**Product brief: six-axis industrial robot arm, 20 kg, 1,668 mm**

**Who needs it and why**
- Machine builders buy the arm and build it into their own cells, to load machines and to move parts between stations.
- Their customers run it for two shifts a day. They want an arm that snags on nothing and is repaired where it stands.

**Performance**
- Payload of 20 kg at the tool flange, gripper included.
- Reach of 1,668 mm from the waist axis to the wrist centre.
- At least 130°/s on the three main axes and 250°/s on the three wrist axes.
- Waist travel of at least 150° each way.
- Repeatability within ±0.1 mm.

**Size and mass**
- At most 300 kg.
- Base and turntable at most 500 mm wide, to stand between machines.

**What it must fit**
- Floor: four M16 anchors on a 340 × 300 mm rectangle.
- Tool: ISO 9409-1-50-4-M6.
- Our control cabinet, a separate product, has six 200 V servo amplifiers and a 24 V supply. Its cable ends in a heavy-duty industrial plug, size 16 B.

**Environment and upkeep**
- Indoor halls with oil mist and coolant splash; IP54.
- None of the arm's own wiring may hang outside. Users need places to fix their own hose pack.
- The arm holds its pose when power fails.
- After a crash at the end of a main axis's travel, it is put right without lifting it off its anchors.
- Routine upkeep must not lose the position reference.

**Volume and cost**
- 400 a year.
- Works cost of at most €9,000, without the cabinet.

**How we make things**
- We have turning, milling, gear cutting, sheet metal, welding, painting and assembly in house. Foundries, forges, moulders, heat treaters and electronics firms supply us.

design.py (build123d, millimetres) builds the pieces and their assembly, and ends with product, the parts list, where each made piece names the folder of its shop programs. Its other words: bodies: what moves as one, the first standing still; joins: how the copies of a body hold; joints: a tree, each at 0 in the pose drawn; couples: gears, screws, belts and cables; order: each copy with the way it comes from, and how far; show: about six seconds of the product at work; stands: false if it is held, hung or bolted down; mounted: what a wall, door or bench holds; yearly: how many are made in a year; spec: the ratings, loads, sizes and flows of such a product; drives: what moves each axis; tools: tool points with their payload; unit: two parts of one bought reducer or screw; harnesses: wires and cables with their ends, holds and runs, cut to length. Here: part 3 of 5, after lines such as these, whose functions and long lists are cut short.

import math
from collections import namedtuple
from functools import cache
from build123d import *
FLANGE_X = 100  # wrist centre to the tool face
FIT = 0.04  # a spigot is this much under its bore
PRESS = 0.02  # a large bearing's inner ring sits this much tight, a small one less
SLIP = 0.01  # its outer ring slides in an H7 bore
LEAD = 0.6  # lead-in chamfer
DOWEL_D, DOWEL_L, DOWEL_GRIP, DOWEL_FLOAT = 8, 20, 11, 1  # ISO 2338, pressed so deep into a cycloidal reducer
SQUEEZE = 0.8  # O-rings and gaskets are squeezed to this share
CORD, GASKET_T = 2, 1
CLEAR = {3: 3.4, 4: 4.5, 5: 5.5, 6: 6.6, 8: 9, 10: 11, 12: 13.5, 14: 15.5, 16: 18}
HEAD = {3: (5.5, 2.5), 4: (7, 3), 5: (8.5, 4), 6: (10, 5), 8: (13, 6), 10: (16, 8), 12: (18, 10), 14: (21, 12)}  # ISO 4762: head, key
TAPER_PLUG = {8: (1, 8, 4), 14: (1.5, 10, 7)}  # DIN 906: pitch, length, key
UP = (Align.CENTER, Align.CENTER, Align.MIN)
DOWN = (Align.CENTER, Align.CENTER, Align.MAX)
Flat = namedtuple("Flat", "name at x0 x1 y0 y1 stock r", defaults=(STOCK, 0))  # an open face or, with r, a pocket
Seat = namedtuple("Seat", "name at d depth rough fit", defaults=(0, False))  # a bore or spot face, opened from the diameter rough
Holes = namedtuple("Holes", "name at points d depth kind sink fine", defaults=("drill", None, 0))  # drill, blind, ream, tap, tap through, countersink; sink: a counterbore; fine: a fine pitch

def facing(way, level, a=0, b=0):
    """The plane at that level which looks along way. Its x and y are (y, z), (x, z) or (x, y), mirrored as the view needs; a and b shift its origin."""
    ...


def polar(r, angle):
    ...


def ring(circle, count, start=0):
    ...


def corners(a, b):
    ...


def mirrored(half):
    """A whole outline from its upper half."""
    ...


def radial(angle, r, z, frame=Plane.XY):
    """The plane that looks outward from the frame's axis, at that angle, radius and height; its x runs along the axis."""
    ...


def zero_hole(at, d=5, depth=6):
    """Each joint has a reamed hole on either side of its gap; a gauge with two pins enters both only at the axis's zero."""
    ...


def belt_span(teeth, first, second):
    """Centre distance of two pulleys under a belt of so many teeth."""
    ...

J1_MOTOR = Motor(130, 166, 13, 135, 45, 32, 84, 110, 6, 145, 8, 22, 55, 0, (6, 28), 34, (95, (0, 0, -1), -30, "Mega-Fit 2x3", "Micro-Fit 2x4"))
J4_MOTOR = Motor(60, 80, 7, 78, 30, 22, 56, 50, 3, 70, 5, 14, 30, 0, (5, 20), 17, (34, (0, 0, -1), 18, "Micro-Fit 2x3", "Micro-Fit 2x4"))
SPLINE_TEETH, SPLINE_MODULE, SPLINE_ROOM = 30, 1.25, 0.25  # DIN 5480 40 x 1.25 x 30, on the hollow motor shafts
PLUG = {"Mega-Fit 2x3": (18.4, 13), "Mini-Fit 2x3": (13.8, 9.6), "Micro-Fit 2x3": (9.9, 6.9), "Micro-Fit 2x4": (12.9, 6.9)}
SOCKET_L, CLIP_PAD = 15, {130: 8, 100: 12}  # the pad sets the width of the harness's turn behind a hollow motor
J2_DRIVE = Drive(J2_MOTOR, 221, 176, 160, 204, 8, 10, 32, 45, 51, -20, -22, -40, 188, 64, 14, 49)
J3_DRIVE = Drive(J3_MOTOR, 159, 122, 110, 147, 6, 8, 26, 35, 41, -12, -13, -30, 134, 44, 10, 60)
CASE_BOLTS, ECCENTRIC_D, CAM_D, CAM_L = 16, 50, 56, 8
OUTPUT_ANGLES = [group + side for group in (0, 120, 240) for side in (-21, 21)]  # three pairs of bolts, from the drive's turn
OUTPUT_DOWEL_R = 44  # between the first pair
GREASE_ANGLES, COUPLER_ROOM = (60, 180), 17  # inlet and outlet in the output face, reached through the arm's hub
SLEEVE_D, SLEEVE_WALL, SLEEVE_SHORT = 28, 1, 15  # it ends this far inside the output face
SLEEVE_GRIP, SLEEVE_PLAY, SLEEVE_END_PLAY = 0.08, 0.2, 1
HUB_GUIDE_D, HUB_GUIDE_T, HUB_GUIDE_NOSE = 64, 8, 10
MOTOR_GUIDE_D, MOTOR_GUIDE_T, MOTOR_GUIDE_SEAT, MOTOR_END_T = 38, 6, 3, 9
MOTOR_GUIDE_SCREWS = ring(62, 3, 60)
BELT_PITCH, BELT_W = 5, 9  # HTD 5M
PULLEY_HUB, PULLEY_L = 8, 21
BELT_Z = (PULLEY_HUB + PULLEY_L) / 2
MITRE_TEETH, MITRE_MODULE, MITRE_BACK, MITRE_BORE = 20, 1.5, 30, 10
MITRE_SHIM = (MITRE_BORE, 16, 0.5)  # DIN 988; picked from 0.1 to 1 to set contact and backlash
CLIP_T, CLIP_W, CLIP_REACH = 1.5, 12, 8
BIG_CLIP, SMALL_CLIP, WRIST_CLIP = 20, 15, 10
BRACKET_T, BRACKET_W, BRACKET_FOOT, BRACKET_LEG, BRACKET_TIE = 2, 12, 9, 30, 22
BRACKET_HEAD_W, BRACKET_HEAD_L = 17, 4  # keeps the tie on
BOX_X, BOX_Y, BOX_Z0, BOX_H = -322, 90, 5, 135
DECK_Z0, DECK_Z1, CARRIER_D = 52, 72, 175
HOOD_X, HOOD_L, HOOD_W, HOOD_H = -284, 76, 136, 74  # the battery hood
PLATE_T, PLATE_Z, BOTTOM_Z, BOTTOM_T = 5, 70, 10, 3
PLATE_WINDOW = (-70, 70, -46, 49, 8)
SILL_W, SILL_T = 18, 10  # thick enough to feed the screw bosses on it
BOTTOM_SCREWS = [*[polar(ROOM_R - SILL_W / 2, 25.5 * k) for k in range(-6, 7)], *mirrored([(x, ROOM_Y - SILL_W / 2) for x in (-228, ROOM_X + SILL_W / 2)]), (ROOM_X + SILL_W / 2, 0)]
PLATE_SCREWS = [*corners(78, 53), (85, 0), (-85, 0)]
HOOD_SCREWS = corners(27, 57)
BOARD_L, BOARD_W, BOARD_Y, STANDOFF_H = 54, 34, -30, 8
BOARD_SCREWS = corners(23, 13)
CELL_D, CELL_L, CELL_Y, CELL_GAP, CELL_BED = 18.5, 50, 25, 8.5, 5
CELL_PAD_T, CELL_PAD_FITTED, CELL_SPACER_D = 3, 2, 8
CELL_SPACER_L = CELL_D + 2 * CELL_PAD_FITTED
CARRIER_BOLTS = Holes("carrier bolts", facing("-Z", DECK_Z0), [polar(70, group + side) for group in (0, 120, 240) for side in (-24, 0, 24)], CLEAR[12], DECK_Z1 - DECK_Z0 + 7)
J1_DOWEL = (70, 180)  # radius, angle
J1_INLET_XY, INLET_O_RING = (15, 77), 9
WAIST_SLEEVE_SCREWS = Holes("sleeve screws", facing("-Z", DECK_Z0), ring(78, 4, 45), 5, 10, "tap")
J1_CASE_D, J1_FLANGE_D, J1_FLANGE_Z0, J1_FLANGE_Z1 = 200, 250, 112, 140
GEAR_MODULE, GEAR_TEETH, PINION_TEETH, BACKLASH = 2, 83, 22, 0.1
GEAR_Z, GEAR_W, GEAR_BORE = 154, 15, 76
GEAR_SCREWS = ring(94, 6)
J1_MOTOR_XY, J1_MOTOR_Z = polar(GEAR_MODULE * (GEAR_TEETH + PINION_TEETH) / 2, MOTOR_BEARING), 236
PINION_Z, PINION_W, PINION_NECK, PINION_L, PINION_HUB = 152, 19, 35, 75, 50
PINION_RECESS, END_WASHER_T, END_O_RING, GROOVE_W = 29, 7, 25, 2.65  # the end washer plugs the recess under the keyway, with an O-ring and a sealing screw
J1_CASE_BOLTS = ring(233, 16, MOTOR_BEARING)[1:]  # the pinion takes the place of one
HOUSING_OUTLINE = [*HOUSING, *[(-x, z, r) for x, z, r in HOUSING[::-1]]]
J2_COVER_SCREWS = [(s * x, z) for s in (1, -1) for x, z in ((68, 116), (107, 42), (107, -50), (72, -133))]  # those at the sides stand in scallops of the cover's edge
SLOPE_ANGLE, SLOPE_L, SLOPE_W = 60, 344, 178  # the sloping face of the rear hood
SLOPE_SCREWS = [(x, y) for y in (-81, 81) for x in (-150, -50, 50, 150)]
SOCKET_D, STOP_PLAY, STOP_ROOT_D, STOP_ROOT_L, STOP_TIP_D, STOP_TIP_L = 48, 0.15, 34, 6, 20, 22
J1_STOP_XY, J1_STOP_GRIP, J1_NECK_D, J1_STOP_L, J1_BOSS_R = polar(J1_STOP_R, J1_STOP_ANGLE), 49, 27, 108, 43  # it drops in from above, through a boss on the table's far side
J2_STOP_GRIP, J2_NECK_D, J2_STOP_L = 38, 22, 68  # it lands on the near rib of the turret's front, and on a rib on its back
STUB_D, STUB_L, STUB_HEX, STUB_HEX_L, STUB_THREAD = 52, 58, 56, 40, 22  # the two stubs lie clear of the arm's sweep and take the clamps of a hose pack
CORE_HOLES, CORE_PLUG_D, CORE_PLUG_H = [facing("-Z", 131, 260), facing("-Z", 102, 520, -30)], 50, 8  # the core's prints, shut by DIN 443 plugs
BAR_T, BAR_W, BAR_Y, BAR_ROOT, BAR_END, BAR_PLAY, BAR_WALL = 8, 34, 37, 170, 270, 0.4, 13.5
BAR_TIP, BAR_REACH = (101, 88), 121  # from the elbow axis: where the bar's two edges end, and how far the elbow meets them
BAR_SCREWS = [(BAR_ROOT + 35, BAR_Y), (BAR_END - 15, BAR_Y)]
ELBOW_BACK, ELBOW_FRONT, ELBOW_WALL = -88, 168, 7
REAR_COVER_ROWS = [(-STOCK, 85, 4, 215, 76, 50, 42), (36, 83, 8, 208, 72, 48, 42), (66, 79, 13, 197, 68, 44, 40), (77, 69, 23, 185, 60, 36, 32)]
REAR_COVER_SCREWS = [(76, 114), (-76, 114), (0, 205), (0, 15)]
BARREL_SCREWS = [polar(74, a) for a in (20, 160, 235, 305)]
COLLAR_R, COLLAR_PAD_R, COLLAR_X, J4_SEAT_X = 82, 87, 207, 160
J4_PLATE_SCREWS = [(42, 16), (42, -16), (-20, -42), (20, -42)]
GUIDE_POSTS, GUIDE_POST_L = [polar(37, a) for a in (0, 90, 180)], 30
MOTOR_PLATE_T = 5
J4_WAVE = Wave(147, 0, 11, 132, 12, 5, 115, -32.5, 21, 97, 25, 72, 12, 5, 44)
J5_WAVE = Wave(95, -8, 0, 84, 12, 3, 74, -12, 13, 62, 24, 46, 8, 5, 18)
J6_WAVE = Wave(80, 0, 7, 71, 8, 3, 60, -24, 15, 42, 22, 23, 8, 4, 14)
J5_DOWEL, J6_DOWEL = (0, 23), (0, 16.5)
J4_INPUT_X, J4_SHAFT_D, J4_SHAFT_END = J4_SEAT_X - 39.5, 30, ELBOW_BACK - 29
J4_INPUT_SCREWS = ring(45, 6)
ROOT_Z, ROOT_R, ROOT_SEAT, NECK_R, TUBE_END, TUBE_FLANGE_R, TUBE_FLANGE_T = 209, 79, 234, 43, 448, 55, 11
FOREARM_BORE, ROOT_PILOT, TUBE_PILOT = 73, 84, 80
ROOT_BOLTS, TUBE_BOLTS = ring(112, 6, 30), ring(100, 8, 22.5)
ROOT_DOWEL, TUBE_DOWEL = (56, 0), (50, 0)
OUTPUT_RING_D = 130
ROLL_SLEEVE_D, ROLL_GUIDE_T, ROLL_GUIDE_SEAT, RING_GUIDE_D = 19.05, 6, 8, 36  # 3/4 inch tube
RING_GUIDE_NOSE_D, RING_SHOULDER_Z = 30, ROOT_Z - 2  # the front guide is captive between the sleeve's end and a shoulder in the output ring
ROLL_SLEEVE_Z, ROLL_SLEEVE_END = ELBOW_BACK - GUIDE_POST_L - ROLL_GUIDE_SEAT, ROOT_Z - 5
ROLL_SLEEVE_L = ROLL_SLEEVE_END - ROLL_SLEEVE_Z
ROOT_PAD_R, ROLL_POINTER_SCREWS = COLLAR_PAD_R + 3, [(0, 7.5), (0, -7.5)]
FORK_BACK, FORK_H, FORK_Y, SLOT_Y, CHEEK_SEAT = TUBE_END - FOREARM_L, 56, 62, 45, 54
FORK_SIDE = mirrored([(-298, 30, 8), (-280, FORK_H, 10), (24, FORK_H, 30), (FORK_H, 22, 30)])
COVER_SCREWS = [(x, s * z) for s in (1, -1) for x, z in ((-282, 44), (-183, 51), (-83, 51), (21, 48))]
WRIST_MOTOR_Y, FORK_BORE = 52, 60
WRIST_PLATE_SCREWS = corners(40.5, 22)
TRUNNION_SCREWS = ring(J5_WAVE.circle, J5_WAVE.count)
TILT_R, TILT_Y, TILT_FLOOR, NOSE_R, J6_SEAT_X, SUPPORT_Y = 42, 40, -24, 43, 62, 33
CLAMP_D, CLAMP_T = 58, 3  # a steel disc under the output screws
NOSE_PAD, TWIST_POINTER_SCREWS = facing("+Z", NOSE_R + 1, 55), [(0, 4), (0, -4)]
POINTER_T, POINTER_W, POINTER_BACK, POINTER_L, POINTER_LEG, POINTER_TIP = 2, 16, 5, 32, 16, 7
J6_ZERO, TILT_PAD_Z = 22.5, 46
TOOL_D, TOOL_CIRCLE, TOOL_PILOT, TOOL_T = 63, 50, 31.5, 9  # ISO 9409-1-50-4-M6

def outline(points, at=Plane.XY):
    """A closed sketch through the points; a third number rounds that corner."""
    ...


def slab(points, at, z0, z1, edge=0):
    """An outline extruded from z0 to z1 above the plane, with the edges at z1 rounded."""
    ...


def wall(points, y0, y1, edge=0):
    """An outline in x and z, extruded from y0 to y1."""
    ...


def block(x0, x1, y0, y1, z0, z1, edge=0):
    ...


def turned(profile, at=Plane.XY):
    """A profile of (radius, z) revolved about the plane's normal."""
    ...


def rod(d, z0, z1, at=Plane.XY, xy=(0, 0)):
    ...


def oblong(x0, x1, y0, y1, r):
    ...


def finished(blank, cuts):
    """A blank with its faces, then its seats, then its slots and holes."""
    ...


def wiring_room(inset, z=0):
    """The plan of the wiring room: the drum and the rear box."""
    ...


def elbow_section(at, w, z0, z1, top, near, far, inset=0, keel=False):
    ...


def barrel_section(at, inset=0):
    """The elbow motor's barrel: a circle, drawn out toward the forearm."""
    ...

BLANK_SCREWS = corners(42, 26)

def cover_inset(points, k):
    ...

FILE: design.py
# ---------------------------------------------------------------- cover gaskets
def gasket(edge, opening, points, size, boss):
    """A frame that also runs round each screw hole."""
    with BuildPart() as part:
        with BuildSketch():
            add(edge)
            add(opening, mode=Mode.SUBTRACT)
            with Locations(*points):
                Circle(boss / 2)
                Circle(CLEAR[size] / 2, mode=Mode.SUBTRACT)
            add(edge, mode=Mode.INTERSECT)
        extrude(amount=GASKET_T, dir=(0, 0, 1))
    return part.part


def make_bottom_gasket():
    return gasket(wiring_room(1), wiring_room(SILL_W), BOTTOM_SCREWS, 5, 12)


def make_connector_plate_gasket():
    return gasket(outline(CONNECTOR_PLATE.outline), outline(oblong(*PLATE_WINDOW)), PLATE_SCREWS, 5, 12)


def make_battery_hood_gasket():
    a, b = HOOD_L / 2, HOOD_W / 2
    opening = mirrored([(a - 8, 49, 2), (19, 49, 4), (19, b - 5, 2), (-19, b - 5, 2), (-19, 49, 4), (5 - a, 49, 2)])
    return gasket(outline(oblong(-a, a - 3, -b, b, 5)), outline(opening), HOOD_SCREWS, 5, 12)


def make_rear_hood_gasket():
    return gasket(outline(oblong(-SLOPE_L / 2, SLOPE_L / 2, -SLOPE_W / 2, SLOPE_W / 2, 12)), outline(oblong(-160, 160, -73, 73, 6)), SLOPE_SCREWS, 6, 12)


def make_shoulder_cover_gasket():
    edge = [(x - math.copysign(1, x), z - math.copysign(1, z), r) for x, z, r in HOUSING_OUTLINE]
    return gasket(outline(edge), outline(oblong(-95, 95, -118, 102, 36)), J2_COVER_SCREWS, 6, 12)


def make_elbow_cover_gasket():
    return gasket(barrel_section(Plane.XY), barrel_section(Plane.XY, 5), BARREL_SCREWS, 5, 17)


def make_rear_cover_gasket():
    _, w, z0, z1, top, near, far = REAR_COVER_ROWS[0]
    return gasket(*[elbow_section(Plane.XY, w, z0, z1, top, far, near, inset) for inset in (0, 4.5)], REAR_COVER_SCREWS, 5, 16)


def make_wrist_cover_gasket():
    return gasket(outline(FORK_SIDE), outline(cover_inset(FORK_SIDE, 6)), COVER_SCREWS, 4, 13)


# ---------------------------------------------------------------- turned pieces
def stepped(steps, sign=1):
    """The contour of a shaft (or, with sign -1, a bore) from (diameter, from z, to z), with lead-ins on its outer corners; a cone joins two steps that stand apart."""
    points = []
    for k, (d, z0, z1) in enumerate(steps):
        r = d / 2
        free = [not 0 <= n < len(steps) or sign * (d - steps[n][0]) > 3 * LEAD and z in steps[n][1:] for n, z in ((k - 1, z0), (k + 1, z1))]
        points += [(r - sign * LEAD, z0), (r, z0 + LEAD)] if free[0] else [(r, z0)]
        points += [(r, z1 - LEAD), (r - sign * LEAD, z1)] if free[1] else [(r, z1)]
    return points


Round = namedtuple("Round", "outside inside cuts bell", defaults=((), (), 0))  # bell: the last step of the bore flares on this radius


def bell_mouth(piece):
    """Where the flare leaves the bore and where it meets the end face, as (radius, z)."""
    d, z0, z1 = piece.inside[-1]
    throat = z0 + 2 * LEAD
    return (d / 2, throat), (d / 2 + piece.bell - math.sqrt(piece.bell**2 - (z1 - throat) ** 2), z1)


def round_piece(piece):
    outside = stepped(piece.outside)
    inside = stepped(piece.inside, -1) if piece.inside else [(0, outside[0][1]), (0, outside[-1][1])]
    with BuildPart() as part:
        add(turned(outside + inside[::-1]))
        if piece.bell:
            throat, mouth = bell_mouth(piece)
            with BuildSketch(Plane.XZ):
                with BuildLine():
                    TangentArc(throat, mouth, tangent=(0, 1))
                    Polyline(mouth, (0, mouth[1]), (0, throat[1]), throat)
                make_face()
            revolve(axis=Axis.Z, mode=Mode.SUBTRACT)
    return finished(part.part, piece.cuts)


def keyway(d, key, z):
    """A DIN 6885 keyway on the +x side of a shaft."""
    width, length = key
    return Flat("keyway", Plane((d / 2 - KEY_DEPTH[width], 0, z), (0, 0, 1), (1, 0, 0)), -length / 2, length / 2, -width / 2, width / 2, KEY_DEPTH[width], width / 2 - 0.01)


def spur_gear(teeth, module, at):
    """Involute teeth of 20 degrees, one of them on x."""
    pitch = teeth * module / 2
    base, root, tip = pitch * math.cos(math.radians(20)), pitch - 1.25 * module, pitch + module

    def half(r):
        roll = math.acos(min(base / r, 1))
        return math.degrees((math.pi * module / 2 - BACKLASH) / (2 * pitch) + math.tan(math.radians(20)) - math.radians(20) - math.tan(roll) + roll)

    start = max(base, root)
    radii = [start + (tip + 0.2 - start) * k for k in (0, 0.12, 0.35, 0.65, 1)]  # the blank's rim tops the teeth
    step, top = 360 / teeth, radii[-1]
    tooth = [Edge.make_spline([Vector(polar(r, side * half(r))) for r in radii]) for side in (-1, 1)]
    tooth += [Edge.make_line(polar(root, side * half(start)), polar(start, side * half(start))) for side in (-1, 1) if start > root]
    tooth += [Edge.make_line(polar(top, -half(top)), polar(top, half(top))), Edge.make_line(polar(root, half(start)), polar(root, step - half(start)))]
    with BuildSketch(at) as sketch:
        make_face([edge.rotate(Axis.Z, k * step) for k in range(teeth) for edge in tooth])
    return sketch.sketch


KEY_DEPTH, KEY_H, HUB_KEYWAY = {3: 1.8, 5: 3, 6: 3.5, 8: 3.1}, {3: 3, 5: 5, 6: 6, 8: 5}, {5: 2.3, 8: 2}  # the hollow roll shaft takes the low key of DIN 6885-3
STOP_STUB = Round([(16, -STUB_THREAD, -4), (13, -4, 0), (63, 0, 16), (STUB_D, STUB_HEX_L, STUB_L)])
PINION_FLOOR = J1_MOTOR_Z - J1_MOTOR.shaft_l - PINION_Z - 1
PINION = Round([(GEAR_MODULE * (PINION_TEETH + 2), 0, PINION_W), (38, PINION_W, PINION_NECK), (PINION_HUB, PINION_NECK, PINION_L)],
               [(PINION_RECESS, 0, PINION_FLOOR), (J1_MOTOR.shaft, PINION_FLOOR, PINION_L)])
END_GROOVE = (PINION_RECESS - 2 * SQUEEZE * CORD, (END_WASHER_T - GROOVE_W) / 2, (END_WASHER_T + GROOVE_W) / 2)
END_WASHER = Round([(PINION_RECESS - 0.2, 0, END_GROOVE[1]), END_GROOVE, (PINION_RECESS - 0.2, END_GROOVE[2], END_WASHER_T)], [(6.4, 0, END_WASHER_T)])
CENTRE_GEAR = Round([(GEAR_MODULE * (GEAR_TEETH + 2), 0, GEAR_W)], [(GEAR_BORE, 0, GEAR_W)],
                    [Holes("screw holes", Plane.XY.offset(GEAR_W), GEAR_SCREWS, CLEAR[5], GEAR_W, sink=(10, 5.5))])
WAIST_SLEEVE = Round([(92, -5, 0), (60 - FIT, 0, 146)], [(51, -5, 146)],
                     [Holes("screw holes", facing("-Z", -5), WAIST_SLEEVE_SCREWS.points, CLEAR[5], 5)])


def motor_flange(drive):
    motor, weep = drive.motor, drive.motor.side / 2 + 6
    bore = [(motor.pilot, drive.bottom, drive.floor), (drive.body_d, drive.floor, drive.seat)]
    return Round([(drive.barrel_d - FIT, drive.bottom, 0), (drive.flange_d, 0, drive.seat)], bore, [
        Holes("case bolts", Plane.XY.offset(drive.seat), ring(drive.circle, CASE_BOLTS), CLEAR[drive.screw], drive.seat),
        Holes("motor screws", facing("-Z", drive.bottom), ring(motor.circle, 4, 45), motor.screw, drive.floor - drive.bottom, "tap through"),
        Holes("weep holes", facing("-Z", drive.bottom), [(0, weep), (0, -weep)], 5, drive.floor - drive.bottom)])  # a leak of the reducer drains here, short of the motor


J2_FLANGE, J3_FLANGE = motor_flange(J2_DRIVE), motor_flange(J3_DRIVE)
J4_KEY, J4_KEY_X = (8, 18), ELBOW_BACK - 17
J4_SHAFT = Round([(J4_SHAFT_D - PRESS, J4_SHAFT_END, ELBOW_BACK), (J4_SHAFT_D + 0.75 * PRESS, ELBOW_BACK, ELBOW_BACK + 7), (33, ELBOW_BACK + 7, J4_INPUT_X - 6), (60, J4_INPUT_X - 6, J4_INPUT_X + 3)],
                 [(21, J4_SHAFT_END, J4_INPUT_X), (54, J4_INPUT_X, J4_INPUT_X + 3)],
                 [Holes("screw holes", Plane.XY.offset(J4_INPUT_X), J4_INPUT_SCREWS, CLEAR[4], 6), keyway(J4_SHAFT_D, J4_KEY, J4_KEY_X)])
J4_FACE = J4_SEAT_X + J4_WAVE.face
OUTPUT_RING = Round([(OUTPUT_RING_D, J4_FACE - 3, ROOT_Z), (ROOT_PILOT - 3 * FIT, ROOT_Z, ROOT_Z + 4)],
                    [(J4_WAVE.output_d, J4_FACE - 3, J4_FACE), (RING_GUIDE_D, J4_FACE, RING_SHOULDER_Z), (RING_GUIDE_NOSE_D + 1, RING_SHOULDER_Z, ROOT_Z + 4)], [
    Holes("output screws", Plane.XY.offset(ROOT_Z + 4), ring(J4_WAVE.output_circle, J4_WAVE.output_count, 15), CLEAR[5], ROOT_Z + 4 - J4_FACE, sink=(9.5, 15)),
    Holes("forearm bolts", Plane.XY.offset(ROOT_Z), ROOT_BOLTS, 8, 18, "tap"),
    Holes("dowel", Plane.XY.offset(ROOT_Z), [ROOT_DOWEL], 5, 6, "ream")])
CLAMP_DISC = Round([(J5_WAVE.shaft_d - SLIP, -12, 0), (CLAMP_D, 0, CLAMP_T)], (),
                   [Holes("screw and dowel holes", Plane.XY.offset(CLAMP_T), [*ring(J5_WAVE.output_circle, J5_WAVE.output_count, 22.5), J5_DOWEL], CLEAR[J5_WAVE.output_screw], CLAMP_T)])
TRUNNION = Round([(50 + PRESS / 2, SUPPORT_Y, TILT_Y), (54, TILT_Y, SLOT_Y - 2), (J5_WAVE.body_d - FIT, SLOT_Y - 2, CHEEK_SEAT), (J5_WAVE.flange_d, CHEEK_SEAT, FORK_Y)],
                 [(28 + SLIP, SUPPORT_Y, SUPPORT_Y + 7), (25, SUPPORT_Y + 7, FORK_Y - 7), (28 + SLIP, FORK_Y - 7, FORK_Y)],
                 [Holes("screw holes", Plane.XY.offset(FORK_Y), TRUNNION_SCREWS, CLEAR[3], FORK_Y - CHEEK_SEAT)])
PULLEY_Y = WRIST_MOTOR_Y + 7 + 2 * BELT_Z  # outer end of the driven pulleys
MITRE_KEY, MITRE_KEY_Z, MITRE_SEAT = (3, 10), 23, MITRE_BACK + MITRE_SHIM[2]
BEVEL_SHAFT = Round([(MITRE_BORE - 0.02, 11, MITRE_SEAT), (18.5, MITRE_SEAT, SUPPORT_Y), (15 + PRESS / 2, SUPPORT_Y, FORK_Y + 3), (13.98, FORK_Y + 3, PULLEY_Y + 1)], (),
                    [keyway(MITRE_BORE, MITRE_KEY, MITRE_KEY_Z), keyway(14, J4_MOTOR.key, PULLEY_Y - 11)])
PULLEY_SPACER = Round([(19, FORK_Y, PULLEY_Y - PULLEY_L)], [(15.2, FORK_Y, PULLEY_Y - PULLEY_L)])
NOSE_CAP = Round([(2 * NOSE_R, 0.5, 12), (76, 12, 19), (54, 19, 26)], [(J6_WAVE.flange_d + 0.2, 0.5, J6_WAVE.z1), (J6_WAVE.body_d + 1, J6_WAVE.z1, 16), (J6_WAVE.output_d + 1, 16, 26)],
                 [Holes("screw holes", Plane.XY.offset(19), ring(J6_WAVE.circle, J6_WAVE.count), CLEAR[3], 12, sink=(6.5, 6))])
J6_FACE = J6_SEAT_X + J6_WAVE.face
TOOL_FLANGE = Round([(14 - FIT, J6_FACE - 2.5, J6_FACE), (J6_WAVE.output_d, J6_FACE, FLANGE_X - TOOL_T), (TOOL_D, FLANGE_X - TOOL_T, FLANGE_X)],
                    [(8, J6_FACE - 2.5, FLANGE_X - 10), (TOOL_PILOT, FLANGE_X - 10, FLANGE_X)], [
    Holes("tool threads", Plane.XY.offset(FLANGE_X), ring(TOOL_CIRCLE, 4, 45), 6, TOOL_T, "tap through"),
    Holes("tool dowel", Plane.XY.offset(FLANGE_X), [(0, TOOL_CIRCLE / 2)], 6, TOOL_T, "ream"),
    Holes("output screws", Plane.XY.offset(FLANGE_X - 10), ring(J6_WAVE.output_circle, J6_WAVE.output_count, 22.5), CLEAR[4], FLANGE_X - 10 - J6_FACE),
    Holes("output dowel", facing("-Z", J6_FACE, *J6_DOWEL), [(0, 0)], 4, 4, "ream"),  # in line with the tool's dowel
    zero_hole(radial(J6_ZERO, TOOL_D / 2, FLANGE_X - TOOL_T / 2), 4, 5)])


def guide(outside, sleeve_d, fit, seat_end, bell, cuts=()):
    """A bush with a seat for the sleeve up to seat_end, and a bell mouth beyond it."""
    return Round(outside, [(sleeve_d + fit, outside[0][1], seat_end), (sleeve_d - 2 * SLEEVE_WALL - 0.4, seat_end, outside[-1][2])], cuts, bell)


MOTOR_GUIDE = guide([(MOTOR_GUIDE_D - 0.1, -MOTOR_END_T, 0), (74, 0, MOTOR_GUIDE_T), (50, MOTOR_GUIDE_T, 24)], SLEEVE_D, -SLEEVE_GRIP, MOTOR_GUIDE_SEAT, 28,
                    [Holes("screw holes", Plane.XY.offset(MOTOR_GUIDE_T), MOTOR_GUIDE_SCREWS, CLEAR[4], MOTOR_GUIDE_T)])
HUB_GUIDE = guide([(38, -SLEEVE_SHORT - 12, -HUB_GUIDE_T), (HUB_GUIDE_D + SLEEVE_GRIP, -HUB_GUIDE_T, -0.2), (55, -0.2, HUB_GUIDE_NOSE)], SLEEVE_D, SLEEVE_PLAY, SLEEVE_END_PLAY - SLEEVE_SHORT, 28)
ROLL_GUIDE = guide([(86, 0, ROLL_GUIDE_T), (34, ROLL_GUIDE_T, 22)], ROLL_SLEEVE_D, -SLEEVE_GRIP, ROLL_GUIDE_SEAT, 20,
                   [Holes("screw holes", Plane.XY.offset(ROLL_GUIDE_T), GUIDE_POSTS, CLEAR[4], ROLL_GUIDE_T)])

RING_GUIDE = guide([(RING_GUIDE_D + SLEEVE_GRIP, ROLL_SLEEVE_END - 12, RING_SHOULDER_Z), (RING_GUIDE_NOSE_D, RING_SHOULDER_Z, ROOT_Z + 10)], ROLL_SLEEVE_D, SLEEVE_PLAY, ROLL_SLEEVE_END + SLEEVE_END_PLAY, 20)


def stop_steps(grip, neck, length):
    tip = length - STOP_TIP_L
    return [(SOCKET_D - STOP_PLAY, -grip, 0), (STOP_ROOT_D, 0, 0.5), (neck, STOP_ROOT_L, tip), (STOP_TIP_D, tip, length)]


def puller_thread(way, z):
    return Holes("puller thread", facing(way, z), [(0, 0)], 8, 10, "tap")


STOP_HEAD = (SOCKET_D + 7, -J1_STOP_GRIP - 5, -J1_STOP_GRIP)
WAIST_STOP = Round([STOP_HEAD, *stop_steps(J1_STOP_GRIP, J1_NECK_D, J1_STOP_L)], (),
                   [puller_thread("-Z", STOP_HEAD[1]), Holes("keeper thread", radial(-90, SOCKET_D / 2, -J1_STOP_GRIP / 2), [(0, 0)], 8, 15, "tap")])
SHOULDER_STOP = Round(stop_steps(J2_STOP_GRIP, J2_NECK_D, J2_STOP_L), (), [puller_thread("+Z", J2_STOP_L)])


def make_stop_stub():
    with BuildPart() as stub:
        add(round_piece(STOP_STUB))
        with BuildSketch():
            Circle(STUB_HEX)
            RegularPolygon(STUB_HEX / 2, 6, major_radius=False, mode=Mode.SUBTRACT)
        extrude(amount=STUB_HEX_L, mode=Mode.SUBTRACT)
    return stub.part


def cut_teeth(teeth, width):
    """Cuts the tooth gaps into the blank that is being built."""
    form = spur_gear(teeth, GEAR_MODULE, Plane.XY)
    with BuildPart() as keep:
        extrude(form, amount=width, dir=(0, 0, 1))
        add(rod(400, width, 200))
    add(keep.part, mode=Mode.INTERSECT)


def make_waist_pinion():
    with BuildPart() as pinion:
        add(round_piece(PINION))
        cut_teeth(PINION_TEETH, PINION_W + 1)
        add(block(0, J1_MOTOR.shaft / 2 + 2.8, -3, 3, 0, PINION_L), mode=Mode.SUBTRACT)  # DIN 6885 keyway
    return pinion.part


def make_centre_gear():
    with BuildPart() as gear:
        add(round_piece(CENTRE_GEAR))
        cut_teeth(GEAR_TEETH, GEAR_W + 1)
    return gear.part


def make_end_washer():
    return round_piece(END_WASHER)


def make_waist_sleeve():
    return round_piece(WAIST_SLEEVE)


def make_shoulder_motor_flange():
    return round_piece(J2_FLANGE)


def make_elbow_motor_flange():
    return round_piece(J3_FLANGE)


def make_roll_shaft():
    return round_piece(J4_SHAFT)


def make_output_ring():
    return round_piece(OUTPUT_RING)


def make_clamp_disc():
    return round_piece(CLAMP_DISC)


def make_trunnion():
    return round_piece(TRUNNION)


def make_bevel_shaft():
    return round_piece(BEVEL_SHAFT)


def make_pulley_spacer():
    return round_piece(PULLEY_SPACER)


def make_nose_cap():
    return round_piece(NOSE_CAP)


def make_tool_flange():
    return round_piece(TOOL_FLANGE)


def make_motor_guide():
    return round_piece(MOTOR_GUIDE)


def make_hub_guide():
    return round_piece(HUB_GUIDE)


def make_roll_guide():
    return round_piece(ROLL_GUIDE)


def make_ring_guide():
    return round_piece(RING_GUIDE)


def make_waist_stop():
    return round_piece(WAIST_STOP)


def make_shoulder_stop():
    return round_piece(SHOULDER_STOP)


def tube(d, length, thickness=SLEEVE_WALL):
    with BuildPart() as part:
        Cylinder(d / 2, length, align=UP)
        Hole(d / 2 - thickness)
    return part.part


def motor_length(motor):
    return motor.stator + motor.brake + motor.encoder


def sleeve_start(drive):
    return drive.bottom - motor_length(drive.motor) - MOTOR_GUIDE_SEAT


def sleeve_length(drive):
    return drive.face - SLEEVE_SHORT - sleeve_start(drive)


def make_shoulder_sleeve():
    return tube(SLEEVE_D, sleeve_length(J2_DRIVE))


def make_elbow_sleeve():
    return tube(SLEEVE_D, sleeve_length(J3_DRIVE))


def make_roll_sleeve():
    return tube(ROLL_SLEEVE_D, ROLL_SLEEVE_L)


def make_cell_spacer():  # takes the clamp screw's force past the cells
    return tube(CELL_SPACER_D, CELL_SPACER_L, 1)


# ---------------------------------------------------------------- sheet pieces
Sheet = namedtuple("Sheet", "t outline holes windows cuts", defaults=((), ()))


def sheet_piece(piece):
    with BuildPart() as part:
        with BuildSketch():
            add(outline(piece.outline))
            for d, points in piece.holes:
                with Locations(*points):
                    Circle(d / 2, mode=Mode.SUBTRACT)
            for window in piece.windows:
                add(outline(window), mode=Mode.SUBTRACT)
        extrude(amount=piece.t, dir=(0, 0, 1))
    return finished(part.part, piece.cuts)


def motor_plate(edge, screws):
    """Carries a 60 mm motor; the slots tension its belt."""
    return Sheet(MOTOR_PLATE_T, edge, [(J4_MOTOR.pilot + 0.3, [(0, 0)])], [oblong(x - 2.25, x + 2.25, y - 4.25, y + 4.25, 2.2) for x, y in screws],
                 [Holes("motor threads", Plane.XY.offset(MOTOR_PLATE_T), ring(J4_MOTOR.circle, 4, 45), 5, MOTOR_PLATE_T, "tap through")])


CONNECTOR_SCREWS, EARTH_SCREW = corners(16, 51.5), (-50, 20)  # heavy-duty housing, size 16 B
PLATE_EARTH = facing("-Z", 0.3, *EARTH_SCREW)  # a bare seat for the earth lead, masked from the paint
CONNECTOR_PLATE = Sheet(PLATE_T, oblong(-BOX_Y - 2, BOX_Y + 2, -64, 64, 6), [(CLEAR[5], PLATE_SCREWS)], [oblong(-17.5, 17.5, -43, 43, 2)], [
    Holes("connector threads", Plane.XY.offset(PLATE_T), CONNECTOR_SCREWS, 4, PLATE_T, "tap through"),
    Holes("earth thread", Plane.XY.offset(PLATE_T), [EARTH_SCREW], 5, PLATE_T, "tap through"),
    Flat("earth seat", PLATE_EARTH, -8, 8, -8, 22, 0.3, 5.5)])
OUTLET_BLANK = Sheet(2, oblong(-62, 62, -35, 35, 3), [(CLEAR[3], BLANK_SCREWS)])
CELL_CLAMP = Sheet(2, oblong(-21, 21, -15, 15, 3), [(CLEAR[5], [(0, 0)])])
CELL_PAD = Sheet(CELL_PAD_T, CELL_CLAMP.outline, [(CELL_SPACER_D, [(0, 0)])])
ELBOW_STOP = Sheet(BAR_T, [(BAR_TIP[0], BAR_Y - BAR_W / 2, 1), (BAR_END, BAR_Y - BAR_W / 2, 2), (BAR_END, BAR_Y + BAR_W / 2, 2), (BAR_TIP[1], BAR_Y + BAR_W / 2, 1)], [], (),
                   [Holes("screw holes", Plane.XY.offset(BAR_T), BAR_SCREWS, CLEAR[6], BAR_T, "countersink", (13.8, 0))])
ROLL_POINTER = Sheet(3, mirrored([(11, 12, 2), (-11, 12, 2), (-17, 0, 0.5)]), [(CLEAR[3], ROLL_POINTER_SCREWS), (6, [(0, 0)])])
ROLL_MOTOR_PLATE = motor_plate(oblong(-33, 50, -52, 33, 6), J4_PLATE_SCREWS)
WRIST_MOTOR_PLATE = motor_plate(oblong(-46.5, 46.5, -32.5, 32.5, 6), WRIST_PLATE_SCREWS)
BATTERY_BOARD = Sheet(1.6, oblong(-BOARD_L / 2, BOARD_L / 2, -BOARD_W / 2, BOARD_W / 2, 0), [(3.2, BOARD_SCREWS)])
BRACKET_BACK = 7


def make_connector_plate():
    return sheet_piece(CONNECTOR_PLATE)


def make_bottom_plate():
    with BuildPart() as plate:
        extrude(wiring_room(1), amount=BOTTOM_T)
        with Locations(*BOTTOM_SCREWS):
            Hole(CLEAR[5] / 2)
    return plate.part


def make_outlet_blank():
    return sheet_piece(OUTLET_BLANK)


def make_cell_clamp():
    return sheet_piece(CELL_CLAMP)


def make_cell_pad():
    return sheet_piece(CELL_PAD)


def make_elbow_stop():
    return sheet_piece(ELBOW_STOP)


def make_roll_pointer():
    return sheet_piece(ROLL_POINTER)


def make_twist_pointer():
    t, x = POINTER_T, POINTER_L
    with BuildPart() as pointer:
        add(wall([(-POINTER_BACK, 0), (x, 0, 2 * t), (x, POINTER_LEG), (x - t, POINTER_LEG), (x - t, t, t), (-POINTER_BACK, t)], -POINTER_W / 2, POINTER_W / 2))
        chamfer(pointer.edges().filter_by(Axis.X).group_by(Axis.Z)[-1], POINTER_TIP)
        with Locations(*TWIST_POINTER_SCREWS):
            Hole(CLEAR[3] / 2)
    return pointer.part


def make_roll_motor_plate():
    return sheet_piece(ROLL_MOTOR_PLATE)


def make_wrist_motor_plate():
    return sheet_piece(WRIST_MOTOR_PLATE)


def make_battery_board():
    return sheet_piece(BATTERY_BOARD)


def make_cable_bracket():
    t, x = BRACKET_T, BRACKET_FOOT
    with BuildPart() as bracket:
        add(wall([(-BRACKET_BACK, 0), (x, 0, 2 * t), (x, BRACKET_LEG), (x - t, BRACKET_LEG), (x - t, t, t), (-BRACKET_BACK, t)], -BRACKET_W / 2, BRACKET_W / 2))
        add(block(x - t, x, -BRACKET_HEAD_W / 2, BRACKET_HEAD_W / 2, BRACKET_LEG - BRACKET_HEAD_L, BRACKET_LEG))
        Hole(CLEAR[5] / 2)
    return bracket.part


# ---------------------------------------------------------------- bought parts
@cache
def make_screw(size, length):
    """ISO 4762"""
    head, key = HEAD[size]
    with BuildPart() as screw:
        add(turned([(0, -length), (size / 2 - 0.4, -length), (size / 2, 0.4 - length), (size / 2, 0), (head / 2, 0), (head / 2, 0.9 * size), (head / 2 - 0.1 * size, size), (0, size)]))
        with BuildSketch(Plane.XY.offset(size)):
            RegularPolygon(key / 2, 6, major_radius=False)
        extrude(amount=-0.55 * size, mode=Mode.SUBTRACT)
    return screw.part


def make_countersunk_screw(size, length):
    """ISO 10642"""
    r, head, (key, depth) = size / 2, 1.12 * size, {4: (2.5, 1.8), 6: (4, 2.5)}[size]
    with BuildPart() as screw:
        add(turned([(0, -length), (r - 0.4, -length), (r, 0.4 - length), (r, r - head), (head, 0), (0, 0)]))
        with BuildSketch():
            RegularPolygon(key / 2, 6, major_radius=False)
        extrude(amount=-depth, mode=Mode.SUBTRACT)
    return screw.part


def make_set_screw():
    """ISO 4026 M4 x 5"""
    with BuildPart() as screw:
        add(turned([(0, -5), (1.55, -5), (2, -4.5), (2, 0), (0, 0)]))
        with BuildSketch():
            RegularPolygon(1, 6, major_radius=False)
        extrude(amount=-2, mode=Mode.SUBTRACT)
    return screw.part


def make_taper_plug(size):
    """DIN 906, flush with z = 0"""
    _, length, key = TAPER_PLUG[size]
    with BuildPart() as plug:
        add(turned([(0, -length), (size / 2 - 0.8, -length), (size / 2, 0.8 - length), (size / 2, 0), (0, 0)]))
        with BuildSketch():
            RegularPolygon(key / 2, 6, major_radius=False)
        extrude(amount=-length / 2, mode=Mode.SUBTRACT)
    return plug.part


def make_test_plug():
    """Hexagon plug M12"""
    with BuildPart() as plug:
        with BuildSketch():
            RegularPolygon(9, 6, major_radius=False, rotation=30)
        extrude(amount=7)
        Cylinder(6, 10, align=DOWN)
    return plug.part


def make_core_plug():
    """DIN 443"""
    r = CORE_PLUG_D / 2 + 0.04
    return turned([(0, 0), (r, 0, 2), (r, CORE_PLUG_H), (r - 1.2, CORE_PLUG_H), (r - 1.2, 1.2, 0.8), (0, 1.2)])


def make_ring(bore, outside, width):
    with BuildPart() as part:
        Cylinder(outside / 2, width, align=UP)
        Hole(bore / 2)
    return part.part


def make_dowel(d, length):
    return round_piece(Round([(d, 0, length)]))


def make_key(key):
    """DIN 6885 A, lying on z = 0"""
    with BuildPart() as part:
        with BuildSketch():
            SlotOverall(key[1], key[0])
        extrude(amount=KEY_H[key[0]])
    return part.part


def make_seal(d, outside, width):
    r, edge = d / 2, outside / 2
    return turned([(edge, 0), (edge, width), (edge - 2, width), (edge - 2, 2), (r + 2.6, 2), (r + 2.6, width - 0.5), (r + 1.6, width - 0.5), (r, 0.72 * width), (r + 1.6, 2), (r + 1.6, 0)])


def make_o_ring(bore, cord=CORD):
    with BuildPart() as part:
        Torus((bore + cord) / 2, cord / 2)
    return part.part


def make_eye_bolt():
    """DIN 580 M10"""
    with BuildPart() as bolt:
        add(turned([(0, -17), (4.1, -17), (5, -16.1), (5, 0), (12.5, 0), (12.5, 3.6), (3, 8), (0, 8)]))
        with Locations(Location((0, 0, 23), (90, 0, 0))):
            Torus(17, 4.8)
    return bolt.part


def make_standoff():
    with BuildPart() as part:
        with BuildSketch():
            RegularPolygon(2.75, 6, major_radius=False)
        extrude(amount=STANDOFF_H)
        Cylinder(1.5, 6, align=DOWN)
        add(rod(3, 2, STANDOFF_H), mode=Mode.SUBTRACT)
    return part.part


def make_clip(d):
    """Steel P-clamp with a rubber lining, DIN 3016; the bundle runs along y."""
    hole = d / 2 + CLIP_REACH
    with BuildPart() as clip:
        add(rod(d + 2 * CLIP_T - 0.02, -CLIP_W / 2, CLIP_W / 2, Plane.XZ, (0, d / 2 + CLIP_T)))
        add(slab([(0, -CLIP_W / 2), (hole + 6, -CLIP_W / 2, 4), (hole + 6, CLIP_W / 2, 4), (0, CLIP_W / 2)], Plane.XY, 0, 2 * CLIP_T))
        add([rod(d, -CLIP_W, CLIP_W, Plane.XZ, (0, d / 2 + CLIP_T)), rod(5.3, -1, 5, xy=(hole, 0))], mode=Mode.SUBTRACT)
    return clip.part


def make_cell():
    return turned([(0, -CELL_L / 2), (CELL_D / 2, -CELL_L / 2, 1), (CELL_D / 2, CELL_L / 2, 1), (0, CELL_L / 2)])


def make_connector_housing():
    with BuildPart() as housing:
        add(slab(oblong(-21.5, 21.5, -56.5, 56.5, 4), Plane.XY, 0, 4))
        add(slab(oblong(-21, 21, -46.5, 46.5, 5), Plane.XY, 4, 27, 1))
        for end in (1, -1):  # the two latches
            add(slab([(end * 22, 10, 4), (end * 30, 8, 4), (end * 58, 22, 2), (end * 58, 28, 2), (end * 40, 26), (end * 22, 20, 4)], Plane.YZ, -24, 24))
        add(slab(oblong(-17, 17, -42, 42, 2), Plane.XY, -1, 30), mode=Mode.SUBTRACT)
        add([block(-21.5, 21.5, end * 46.6, end * 56, 4.5, 30) for end in (1, -1)], mode=Mode.SUBTRACT)
        add([rod(CLEAR[4], 0, 4, xy=xy) for xy in CONNECTOR_SCREWS], mode=Mode.SUBTRACT)
    return housing.part


INSERT_BACK = -14


def make_connector_insert():
    with BuildPart() as insert:
        add(slab(oblong(-17, 17, -42, 42, 2), Plane.XY, INSERT_BACK, 22))
        for count, row, pitch, y, d in ((20, 4, 7, -35, 3.6), (17, 6, 5, 5, 2.8), (36, 9, 3.4, 25, 2)):  # the three modules
            with Locations(*[((k % row - (row - 1) / 2) * pitch, y + k // row * pitch, 22) for k in range(count)]):
                Hole(d / 2, 8)
    return insert.part


def sockets(motor):
    """Mouths of a motor's power and encoder sockets: z is the way the plug comes out, x its row."""
    back, way, spacing, *plugs = motor.sockets
    row = Vector(way).cross(Vector(1, 0, 0))
    return [(Plane(Vector(motor.side / 2 + PLUG[plug][1] / 2 + 1.2, way[1] * SOCKET_L / 2, -back) + row * (side * spacing / 2), row, way), plug) for side, plug in zip((1, -1), plugs)]


def motor_clip(motor):
    return Plane((motor.side / 2 + CLIP_PAD[motor.side], 0, 8 - motor.stator - motor.brake), (0, 1, 0), (1, 0, 0))


def motor_frame(motor, z0, z1):
    """The square frame, with its corners relieved for the flange screws."""
    a, b = motor.side / 2, motor.circle / math.sqrt(2) - motor.side / 2 - (HEAD[motor.screw][0] / 2 + 1.5) * math.sqrt(2)
    return slab(mirrored([(a, b, 1), (b, a, 1), (-b, a, 1), (-a, b, 1)]), Plane.XY, z0, z1)


def rotor_steps(motor, play=0):
    journal, magnets = motor.shaft + 6 + play, max(0.5 * motor.side, motor.shaft + 22) + 3 * play
    back = -motor_length(motor) + 10 - play
    return [(journal, back, 18 - motor.stator - play), (magnets, 18 - motor.stator - play, play - 18), (journal, play - 18, motor.pilot_h + 3)]


@cache
def make_motor_stator(motor):
    with BuildPart() as stator:
        add(block(-motor.side / 2, motor.side / 2, -motor.side / 2, motor.side / 2, -motor.flange, 0))
        add(rod(motor.corner, -motor.flange, 0), mode=Mode.INTERSECT)
        add([motor_frame(motor, -motor.stator, -motor.flange), rod(motor.pilot - FIT, 0, motor.pilot_h)])
        add([rod(d, z0, z1) for d, z0, z1 in rotor_steps(motor, 0.1)] + [rod(CLEAR[motor.screw], -motor.flange, 0, xy=xy) for xy in ring(motor.circle, 4, 45)], mode=Mode.SUBTRACT)
        for at, plug in sockets(motor):
            a, b = (size / 2 for size in PLUG[plug])
            add(Location(at) * block(-a - 1.3, a + 1.3, -b - 1.3, b + 1.3, -SOCKET_L, 0))
            add(Location(at) * block(-a - 0.1, a + 0.1, -b - 0.1, b + 0.1, -12, 0), mode=Mode.SUBTRACT)
    return stator.part


def spline(motor, z0, z1, hub=False):
    """The splined end of a hollow motor shaft, or the room for it in the hub. It centres on its flanks, a gauged sliding fit 9H/8f; tips and roots stand clear.
    The flanks are drawn straight and at the nominal size"""
    r, step = motor.shaft / 2 - 0.1 * SPLINE_MODULE, 360 / SPLINE_TEETH
    inner, outer = Vector(polar(r - 0.9 * SPLINE_MODULE, 0.34 * step)), Vector(polar(r, 0.17 * step))
    room = (outer - inner) * (SPLINE_ROOM / (outer.length - inner.length))
    flank = [(p.X, p.Y) for p in ((outer + room, inner) if hub else (outer, inner - room))]
    tooth = [*[(x, -y) for x, y in flank[::-1]], *flank]
    return slab([tuple(Vector(xy).rotate(Axis.Z, k * step))[:2] for k in range(SPLINE_TEETH) for xy in tooth], Plane.XY, z0, z1)


@cache
def make_motor_rotor(motor):
    if motor.bore:
        with BuildPart() as rotor:
            add([round_piece(Round(rotor_steps(motor))), spline(motor, motor.pilot_h, motor.shaft_l)])
            Hole(motor.bore / 2)
        return rotor.part
    cuts = [keyway(motor.shaft, motor.key, motor.key_z)] + [Holes("end thread", Plane.XY.offset(motor.shaft_l), [(0, 0)], 6, 18)] * (motor is J1_MOTOR)
    return round_piece(Round([*rotor_steps(motor), (motor.shaft - 0.02, motor.pilot_h + 3, motor.shaft_l)], (), cuts))


@cache
def make_motor_brake(motor):
    with BuildPart() as brake:
        add(motor_frame(motor, -motor.stator - motor.brake, -motor.stator))
        if motor.bore:
            add(slab(oblong(-8, 22, -7, 7, 2), motor_clip(motor), -CLIP_PAD[motor.side] - 2, 0))
            add(rod(5, -9, 0, motor_clip(motor), (SMALL_CLIP / 2 + CLIP_REACH, 0)), mode=Mode.SUBTRACT)
        add(rod(motor.shaft + 6.1, -300, 0), mode=Mode.SUBTRACT)
    return brake.part


def guide_threads(motor):
    return Holes("", facing("-Z", -motor_length(motor)), MOTOR_GUIDE_SCREWS, 4, 10)


@cache
def make_motor_encoder(motor):
    """The encoder's housing; on a hollow motor it is a cast end shield with a seat for the sleeve's guide."""
    z0, z1, r = -motor_length(motor), -motor.stator - motor.brake, MOTOR_GUIDE_D / 2 * bool(motor.bore)
    room, end = motor.shaft / 2 + 3.5, z0 + MOTOR_END_T
    blank = turned([(r, z0), (motor.encoder_d / 2 - 1, z0, 3), (motor.encoder_d / 2, z1), (room, z1), (room, end), (r, end)])
    return finished(blank, [guide_threads(motor)] * bool(motor.bore))


def o_ring_groove(d, z):
    """Profile points of a groove for a 2 mm cord in a pilot, going up."""
    return [(d / 2, z - 1.3), (d / 2 - 1.6, z - 1.3), (d / 2 - 1.6, z + 1.3), (d / 2, z + 1.3)]


def race(r, z0, z1):
    """The line on which a reducer's two halves run on their own bearings, going up."""
    return [(r, z0), (r, z0 + 8), (r - 4, z0 + 12), (r - 4, z1 - 12), (r, z1 - 8), (r, z1)]


def make_waist_reducer_case():
    a, b = J1_CASE_D / 2 - FIT / 2, J1_FLANGE_D / 2
    outside = [(a, 79), (a, J1_FLANGE_Z0), (b, J1_FLANGE_Z0), (b, J1_FLANGE_Z1), (a, J1_FLANGE_Z1), *o_ring_groove(2 * a, J1_FLANGE_Z1 + 4), (a, J1_FLANGE_Z1 + 8)]
    return finished(turned(outside + race(CARRIER_D / 2 + 0.05, 79, J1_FLANGE_Z1 + 8)[::-1]), [Holes("", Plane.XY.offset(J1_FLANGE_Z1), J1_CASE_BOLTS, CLEAR[10], 30)])


CARRIER_THREADS = Holes("", facing("-Z", DECK_Z1), CARRIER_BOLTS.points, 12, 24)
GEAR_THREADS = Holes("", Plane.XY.offset(GEAR_Z), GEAR_SCREWS, 5, 8)


def make_waist_reducer_carrier():
    r = CARRIER_D / 2 - FIT / 2
    blank = turned([(36.5, DECK_Z1), (r, DECK_Z1), *race(r, 79, J1_FLANGE_Z1 + 8)[1:-1], (r, 144), (42.05, 144), (42.05, 132.1), (45.05, 132.1), (45.05, 124), (36.5, 124)])
    inlet = Vector(J1_INLET_XY)
    to_bearing = Plane((*J1_INLET_XY, DECK_Z1 + 12), z_dir=-inlet)
    return finished(blank, [CARRIER_THREADS, Holes("", facing("-Z", DECK_Z1), [polar(*J1_DOWEL)], DOWEL_D, DOWEL_GRIP), Seat("grease inlet", facing("-Z", DECK_Z1, *J1_INLET_XY), 7, 16), Holes("", to_bearing, [(0, 0)], 6, 12)])


def make_waist_reducer_input():
    return round_piece(Round([(90, 124.1, 132), (84, 132, GEAR_Z - 8), (108, GEAR_Z - 8, GEAR_Z), (GEAR_BORE - FIT, GEAR_Z, GEAR_Z + 12)], [(64, 124.1, GEAR_Z + 12)], [GEAR_THREADS]))


def make_reducer_case(drive):
    a, b = drive.body_d / 2 - FIT / 2, drive.flange_d / 2
    outside = [(a, drive.pilot_z), *o_ring_groove(2 * a, 0), (a, drive.seat), (b, drive.seat), (b, drive.flange_z), (a, drive.flange_z), (a, drive.body_z)]
    blank = turned(outside + race(drive.output_d / 2 + 0.05, drive.pilot_z, drive.body_z)[::-1])
    return finished(blank, [Holes("", Plane.XY.offset(drive.flange_z), ring(drive.circle, CASE_BOLTS), CLEAR[drive.screw], drive.flange_z - drive.seat)])


def output_threads(drive):
    return Holes("", Plane.XY.offset(drive.face), [polar(drive.bolt_r, drive.turn + a) for a in OUTPUT_ANGLES], drive.bolt, 1.5 * drive.bolt + 5)


def grease_threads(drive):
    return Holes("", Plane.XY.offset(drive.face), [polar(drive.bolt_r, drive.turn + a) for a in GREASE_ANGLES], 8, 9)


def make_reducer_output(drive):
    """The grease inlet runs through the carrier to the rear main bearing and the outlet leaves from the front one, so fresh grease has to cross the discs."""
    r, top, journal, cam = drive.output_d / 2 - FIT / 2, drive.face, ECCENTRIC_D / 2 + 0.05, CAM_D / 2 + 0.05
    bore = [(HUB_GUIDE_D / 2 + LEAD, top), (HUB_GUIDE_D / 2, top - LEAD), (HUB_GUIDE_D / 2, top - HUB_GUIDE_T), (journal, top - HUB_GUIDE_T),
            (journal, 0.1), (cam, 0.1), (cam, -CAM_L - 0.1), (journal, -CAM_L - 0.1), (journal, drive.pilot_z)]
    blank = turned([*race(r, drive.pilot_z, drive.body_z)[:-1], (r, top), *bore])
    ports = grease_threads(drive)
    ways = [way for xy, a, z in zip(ports.points, GREASE_ANGLES, (drive.pilot_z + 5, drive.body_z - 7))
            for way in (Seat("", facing("+Z", top, *xy), 5, top - z + 3), Holes("", radial(drive.turn + a, r, z), [(0, 0)], 4, r - drive.bolt_r))]
    return finished(blank, [output_threads(drive), ports, *ways, Holes("", Plane.XY.offset(top), [polar(OUTPUT_DOWEL_R, drive.turn)], DOWEL_D, DOWEL_GRIP)])


def make_reducer_input(drive):
    motor = drive.motor
    start, end, tip, mouth = drive.bottom + motor.pilot_h + 4, drive.bottom + motor.shaft_l + 1, drive.face - HUB_GUIDE_T - 1, drive.face - SLEEVE_SHORT - 14
    with BuildPart() as shaft:
        add(round_piece(Round([(ECCENTRIC_D, start, -CAM_L), (CAM_D, -CAM_L, 0), (ECCENTRIC_D, 0, tip)], [(motor.bore, start, mouth), (41, mouth, tip)])))
        add(spline(motor, start, end, hub=True), mode=Mode.SUBTRACT)
    return shaft.part


def make_wave_housing(wave):
    with BuildPart() as housing:
        add(round_piece(Round([(wave.body_d - FIT, wave.back, wave.z0), (wave.flange_d, wave.z0, wave.z1), (wave.body_d - FIT, wave.z1, wave.front)])))
        add([rod(wave.output_d + 0.1, 2, wave.face), rod(wave.shaft_d + 0.1, wave.back, 2)], mode=Mode.SUBTRACT)
    return finished(housing.part, [Holes("", Plane.XY.offset(wave.z1), ring(wave.circle, wave.count), wave.screw + 0.5, wave.z1 - wave.z0)])


def wave_threads(wave):
    return Holes("", Plane.XY.offset(wave.face), ring(wave.output_circle, wave.output_count, 180 / wave.output_count), wave.output_screw, 8.5)


def make_wave_output(wave, dowel=None, d=0):
    dowels = [Holes("", Plane.XY.offset(wave.face), [dowel], d, 7)] if dowel else []
    return round_piece(Round([(wave.output_d - FIT, 2.1, wave.face)], [(wave.shaft_d, 2.1, wave.face)], [wave_threads(wave), *dowels]))


ROLL_INPUT_THREADS = Holes("", facing("-Z", J4_INPUT_X - J4_SEAT_X), J4_INPUT_SCREWS, 4, 6.8)


def make_roll_wave_input():
    z = J4_INPUT_X - J4_SEAT_X
    return round_piece(Round([(54 - FIT, z, J4_WAVE.back - 0.2), (J4_WAVE.shaft_d - 0.1, J4_WAVE.back - 0.2, J4_WAVE.face - 1)], [(36, z, J4_WAVE.face - 1)], [ROLL_INPUT_THREADS]))


BEND_KEYWAY = keyway(14, J4_MOTOR.key, CHEEK_SEAT - PULLEY_Y + 11)
TWIST_KEYWAY = keyway(MITRE_BORE, MITRE_KEY, MITRE_KEY_Z - J6_SEAT_X)


def make_bend_wave_input():
    z = CHEEK_SEAT - PULLEY_Y
    return round_piece(Round([(13.98, z - 1, z + PULLEY_L), (J5_WAVE.shaft_d - 0.1, z + PULLEY_L, 14)], (), [BEND_KEYWAY]))


def make_twist_wave_input():
    return round_piece(Round([(MITRE_BORE - 0.02, 11 - J6_SEAT_X, MITRE_SEAT - J6_SEAT_X), (J6_WAVE.shaft_d - 0.1, MITRE_SEAT - J6_SEAT_X, 14)], (), [TWIST_KEYWAY]))


def set_screw_seat(bore, key, z):
    """Where the set screw stands that bears on a hub's key."""
    return Plane((bore / 2 - KEY_DEPTH[key] + KEY_H[key] + 5, 0, z), (0, 0, 1), (1, 0, 0))

@cache
def make_pulley(teeth, bore, flange=0, key=5):
    """Only the motors' pulleys have flanges, so that a slack belt slides onto the other."""
    r = teeth * BELT_PITCH / (2 * math.pi) - 0.57
    groove = [(r, -1.85), (r - 1.5, -1.45), (r - 2.16, -0.7), (r - 2.16, 0.7), (r - 1.5, 1.45), (r, 1.85)]
    with BuildPart() as pulley:
        with BuildSketch(Plane.XY.offset(PULLEY_HUB + flange)):
            Polygon(*[polar(a, 360 * k / teeth + math.degrees(b / r)) for k in range(teeth) for a, b in groove], align=None)
        extrude(amount=PULLEY_L - PULLEY_HUB - 2 * flange)
        add(rod(bore + 14, 0, PULLEY_HUB))
        if flange:
            add([rod(2 * r + 5, z, z + flange) for z in (PULLEY_HUB, PULLEY_L - flange)])
        add([rod(bore, 0, PULLEY_L), block(0, bore / 2 + HUB_KEYWAY[key], -key / 2, key / 2, 0, PULLEY_L), rod(4, -6, 3, set_screw_seat(bore, key, PULLEY_HUB / 2))], mode=Mode.SUBTRACT)
    return pulley.part


def belt_lay(teeth, first, second):
    """Pitch radii, centre distance and the slope of the runs, for a belt from the origin along x."""
    r1, r2, span = first * BELT_PITCH / (2 * math.pi), second * BELT_PITCH / (2 * math.pi), belt_span(teeth, first, second)
    return r1, r2, span, math.asin((r1 - r2) / span)


def pulley_turns(teeth, first, second):
    """How far each pulley is turned so that its grooves take the belt's teeth."""
    r1, r2, span, a = belt_lay(teeth, first, second)
    top = 90 - math.degrees(a)
    return (top + 180 / first) % (360 / first), (top - math.degrees((BELT_PITCH / 2 - span * math.cos(a)) / r2)) % (360 / second)


def make_belt(teeth, first, second):
    r1, r2, span, a = belt_lay(teeth, first, second)
    run, wrap = span * math.cos(a), r2 * (math.pi - 2 * a)

    def point(s, h):
        if s < run:
            return (r1 + h) * math.sin(a) + s * math.cos(a), (r1 + h) * math.cos(a) - s * math.sin(a)
        if s < run + wrap:
            x, y = polar(r2 + h, 90 - math.degrees(a + (s - run) / r2))
            return span + x, y
        if s < 2 * run + wrap:
            x, y = point(2 * run + wrap - s, h)
            return x, -y
        return polar(r1 + h, math.degrees(a - (s - 2 * run - wrap) / r1) - 90)

    tooth = [(-1.75, -0.58), (-0.8, -2.5), (0.8, -2.5), (1.75, -0.58)]
    back = 1.17
    (x0, y0), (x1, y1) = point(0, back), point(run, back)
    with BuildPart() as belt:
        with BuildLine() as loop:
            Line((x0, y0), (x1, y1))
            ThreePointArc((x1, y1), (span + r2 + back, 0), (x1, -y1))
            Line((x1, -y1), (x0, -y0))
            ThreePointArc((x0, -y0), (-r1 - back, 0), (x0, y0))
        inside = Wire.make_polygon([point((k + 0.5) * BELT_PITCH + u, h) for k in range(teeth) for u, h in tooth])
        extrude(Pos(0, 0, -BELT_W / 2) * Face(loop.wire(), [inside]), amount=BELT_W, dir=(0, 0, 1), clean=False)
    return belt.part
